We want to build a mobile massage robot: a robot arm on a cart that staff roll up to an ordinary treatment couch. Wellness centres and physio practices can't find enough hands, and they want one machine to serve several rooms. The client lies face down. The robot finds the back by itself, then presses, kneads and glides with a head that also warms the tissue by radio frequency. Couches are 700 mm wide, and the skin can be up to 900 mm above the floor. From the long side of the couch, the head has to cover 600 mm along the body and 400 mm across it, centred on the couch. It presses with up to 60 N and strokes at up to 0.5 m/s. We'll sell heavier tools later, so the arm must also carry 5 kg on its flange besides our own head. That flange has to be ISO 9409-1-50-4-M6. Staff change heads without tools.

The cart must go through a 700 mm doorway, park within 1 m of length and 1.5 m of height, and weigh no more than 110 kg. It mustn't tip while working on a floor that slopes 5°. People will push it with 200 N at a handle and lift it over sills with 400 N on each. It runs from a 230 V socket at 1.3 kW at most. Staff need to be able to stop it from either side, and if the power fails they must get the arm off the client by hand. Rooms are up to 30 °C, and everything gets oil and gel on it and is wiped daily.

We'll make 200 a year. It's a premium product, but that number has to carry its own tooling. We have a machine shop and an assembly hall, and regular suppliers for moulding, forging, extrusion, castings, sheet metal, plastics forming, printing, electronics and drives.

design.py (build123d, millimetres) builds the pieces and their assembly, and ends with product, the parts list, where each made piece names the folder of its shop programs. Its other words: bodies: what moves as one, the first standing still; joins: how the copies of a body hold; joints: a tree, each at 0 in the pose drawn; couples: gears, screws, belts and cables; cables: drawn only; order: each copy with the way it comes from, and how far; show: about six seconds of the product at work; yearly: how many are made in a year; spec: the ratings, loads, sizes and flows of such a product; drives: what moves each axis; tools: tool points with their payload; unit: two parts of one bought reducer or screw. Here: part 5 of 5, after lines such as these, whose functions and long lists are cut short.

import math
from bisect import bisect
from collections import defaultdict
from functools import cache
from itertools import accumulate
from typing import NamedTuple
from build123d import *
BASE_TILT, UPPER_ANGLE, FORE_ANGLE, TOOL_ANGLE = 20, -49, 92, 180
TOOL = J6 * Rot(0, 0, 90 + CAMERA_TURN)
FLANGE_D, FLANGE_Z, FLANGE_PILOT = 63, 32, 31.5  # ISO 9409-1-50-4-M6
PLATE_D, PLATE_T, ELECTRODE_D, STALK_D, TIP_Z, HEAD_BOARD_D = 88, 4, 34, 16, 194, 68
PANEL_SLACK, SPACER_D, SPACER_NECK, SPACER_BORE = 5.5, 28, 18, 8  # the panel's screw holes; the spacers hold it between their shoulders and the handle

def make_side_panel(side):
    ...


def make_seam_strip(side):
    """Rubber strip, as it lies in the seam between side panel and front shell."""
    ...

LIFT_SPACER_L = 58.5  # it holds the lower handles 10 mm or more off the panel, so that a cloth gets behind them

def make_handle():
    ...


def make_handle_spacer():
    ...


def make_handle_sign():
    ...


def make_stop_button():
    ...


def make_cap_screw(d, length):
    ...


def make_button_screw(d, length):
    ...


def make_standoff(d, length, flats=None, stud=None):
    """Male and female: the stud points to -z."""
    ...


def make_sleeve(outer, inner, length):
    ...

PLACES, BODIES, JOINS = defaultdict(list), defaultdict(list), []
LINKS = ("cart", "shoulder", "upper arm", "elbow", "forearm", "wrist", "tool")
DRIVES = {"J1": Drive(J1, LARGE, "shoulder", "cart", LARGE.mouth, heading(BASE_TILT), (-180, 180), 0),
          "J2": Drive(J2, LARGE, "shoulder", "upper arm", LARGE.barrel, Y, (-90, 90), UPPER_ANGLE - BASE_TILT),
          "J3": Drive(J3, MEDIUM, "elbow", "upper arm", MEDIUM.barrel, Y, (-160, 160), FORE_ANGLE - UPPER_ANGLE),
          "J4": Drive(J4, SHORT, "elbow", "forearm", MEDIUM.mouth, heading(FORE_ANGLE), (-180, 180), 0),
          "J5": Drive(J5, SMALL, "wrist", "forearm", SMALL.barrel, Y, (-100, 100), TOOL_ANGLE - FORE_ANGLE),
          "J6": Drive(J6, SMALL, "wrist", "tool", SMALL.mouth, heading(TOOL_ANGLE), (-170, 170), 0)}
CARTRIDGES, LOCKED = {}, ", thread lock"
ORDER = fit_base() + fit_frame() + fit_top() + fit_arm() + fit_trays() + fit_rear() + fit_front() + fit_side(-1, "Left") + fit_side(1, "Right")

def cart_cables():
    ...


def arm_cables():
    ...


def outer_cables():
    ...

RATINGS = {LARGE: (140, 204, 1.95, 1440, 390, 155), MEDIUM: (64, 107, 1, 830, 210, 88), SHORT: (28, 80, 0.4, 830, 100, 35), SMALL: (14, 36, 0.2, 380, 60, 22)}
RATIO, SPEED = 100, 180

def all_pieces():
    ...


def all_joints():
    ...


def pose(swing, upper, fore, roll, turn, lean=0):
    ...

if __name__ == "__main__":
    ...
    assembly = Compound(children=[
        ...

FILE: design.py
        *[place * piece for piece in [make_standoff(4, 33)] for place in PLACES["Stand-off M4x33"]],  # Stand-off M4x33
        PLACES["Left side panel"][0] * make_side_panel(-1),  # Left side panel-1
        PLACES["Left seam strip"][0] * make_seam_strip(-1),  # Left seam strip-1
        *[place * piece for piece in [make_stop_button()] for place in PLACES["Stop button"]],  # Stop button
        *[place * piece for piece in [make_button_screw(4, 10)] for place in PLACES["White screw M4x10"]],  # White screw M4x10
        *[place * piece for piece in [make_handle_spacer()] for place in PLACES["Handle spacer"]],  # Handle spacer
        *[place * piece for piece in [make_handle()] for place in PLACES["Handle"]],  # Handle
        *[place * piece for piece in [make_cap_screw(6, 50)] for place in PLACES["Screw M6x50"]],  # Screw M6x50
        *[place * piece for piece in [make_handle_sign()] for place in PLACES["Handle sign"]],  # Handle sign
        *[place * piece for piece in [make_sleeve(SPACER_D, SPACER_BORE, LIFT_SPACER_L)] for place in PLACES["Lift spacer"]],  # Lift spacer
        *[place * piece for piece in [make_cap_screw(6, 80)] for place in PLACES["Screw M6x80"]],  # Screw M6x80
        PLACES["Right side panel"][0] * make_side_panel(1),  # Right side panel-1
        PLACES["Right seam strip"][0] * make_seam_strip(1),  # Right seam strip-1
    ])

TOOL_TIP = (TOOL * Pos(0, 0, TIP_Z)).position
product = {
    "name": "Mobile massage robot: six-axis arm on a cart",
    "yearly": 200,
    "pieces": all_pieces(),
    "bodies": {"cart": BODIES["cart"], **BODIES},
    "joins": JOINS,
    "joints": all_joints(),
    "couples": [{"follows": f"{name} rotor", "drive": name, "ratio": -RATIO if d.fixed == LINKS[k] else RATIO, "between": CARTRIDGES[name]["between"], "unit": True} for k, (name, d) in enumerate(DRIVES.items())],
    "drives": [{"joint": name, "by": CARTRIDGES[name]["by"], "rated": RATINGS[d.g][0], "peak": RATINGS[d.g][1], "speed": SPEED, "brake": True} for name, d in DRIVES.items()],
    "tools": [{"on": "Tool flange-1", "at": list((TOOL * Pos(0, 0, FLANGE_Z)).position), "payload_kg": 5}],
    # 230 V, 6 A: inlet with two fuses and two-pole switch, to both supplies; inlet, both supplies and the equipotential stud each have an earth wire to a lug of their own on the frame.
    # 48 V, 21 A: drive supply, the first poles of both contactors in series, controller's outlet (soft start, T15 A, with the braking shunt), harness, six drive boards (each makes its own 10 V and 3.3 V).
    # One large joint takes 12.7 A at its rated torque and full speed, and 18.5 A at its peak. The controller slows the joints to keep the sum within 15 A lasting and 18 A at peak.
    # 48 V, 0.7 A for the brakes, apart from that bus (orange): drive supply, the second poles of both contactors in series, controller's brake outlet (T1 A), harness, each board's brake switch.
    # 24 V, 10 A: control supply, fuse block, to computer (5 A), head generator (5 A, through an instant contact of the safety relay), controller (2 A), safety relay, release unit and cabinet fan (1 A each).
    # The harness is two PTFE cores of 1.5 mm2 (red and black, 18 A) and one lead of four (blue): the CAN pair, which controller and last board terminate, the brakes' feed, and the release line.
    # It is held on both sides of each joint, by the socket in the hub's floor and by a tie or grommet behind the drive, and twists only in the straight tube between; a liner or guide keeps it off the tube's end.
    # Each drive board feeds one motor (three cores of 1.5 mm2 for 12 A lasting and 17 A at peak; 0.5 mm2 for the wrist's 3 A) and its brake (red and black), and reads its two encoders (grey).
    # At 12 A a board loses 5 W. Gap pad, heat plate and bosses lead them to the casting at 5 K/W or less: 75 C on the board, with the casting at 50.
    # Both stop buttons and the controller's safety outputs break both channels of the safety relay (yellow). Its instant contacts cut the generator and tell the controller, which stops the arm on a ramp of 0.3 s
    # and closes the brakes while the motors still hold (stop category 1). After 0.5 s its delayed contacts drop both contactors, so drives and brakes lose their supply whatever the boards do.
    # The contactors' mirror contacts lie in its feedback loop: with one welded, the other still opens, and the reset button at the rear does nothing.
    # When the mains fail, the drive supply's signal (grey) closes the brakes at once. A Zener clamp lets each coil drop in about 20 ms, and at the 200 W of a massage the supply holds the motors for 80.
    # While the contactors are open and the release button on the forearm is held, the release unit's battery opens the brakes of J2 to J6. The hand on that button lifts the arm off the client with about 130 N;
    # let go, the brakes hold it where it is. J1 stays braked, as its axis leans.
    # The computer serves screen, power button, USB socket, network socket and speaker and, by a screened lead each through the hose, force sensor (12 V) and depth camera (USB).
    # The hose's third lead leaves the isolated generator: a screened pair for the electrodes, and seven cores (grey in the head) for lamps and fan, the infrared sensor and the four thermistors. Two yellow cores beside them serve the release button.
    # In the cabinet, a black or red cable holds both poles of its supply.
    "cables": outer_cables() + arm_cables() + cart_cables(),
    "order": ORDER,
    "show": [{"move": pose(0, 5, 88, 0, 0), "seconds": 1.3}, {"move": pose(0, 42, 112, 0, 45), "seconds": 1}, {"light": True, "seconds": 0.2},
             {"move": pose(22, 38, 116, -18, 135, 4), "seconds": 0.9}, {"move": pose(0, 22, 128, 0, 0), "seconds": 0.8}, {"move": pose(-22, 38, 116, 18, -135, 4), "seconds": 0.9},
             {"move": pose(0, 42, 112, 0, 0), "seconds": 0.7}, {"move": pose(0, UPPER_ANGLE, FORE_ANGLE, 0, 0), "seconds": 1.5}],
    "spec": {"grams": 87000,
             "volts": 230, "watts": 1300, "mates": [["Tool flange-1", "PCD 50"]],
             "loads": [{"on": "Electrode-1", "newtons": 60, "way": [0, 0, 1], "at": list(TOOL_TIP)}, {"on": "Handle-1", "newtons": 200, "way": [1, 0, 0]},
                       {"on": "Handle-2", "newtons": 400, "way": [0, 0, 1]}, {"on": "Handle-3", "newtons": 400, "way": [0, 0, 1]}]}}
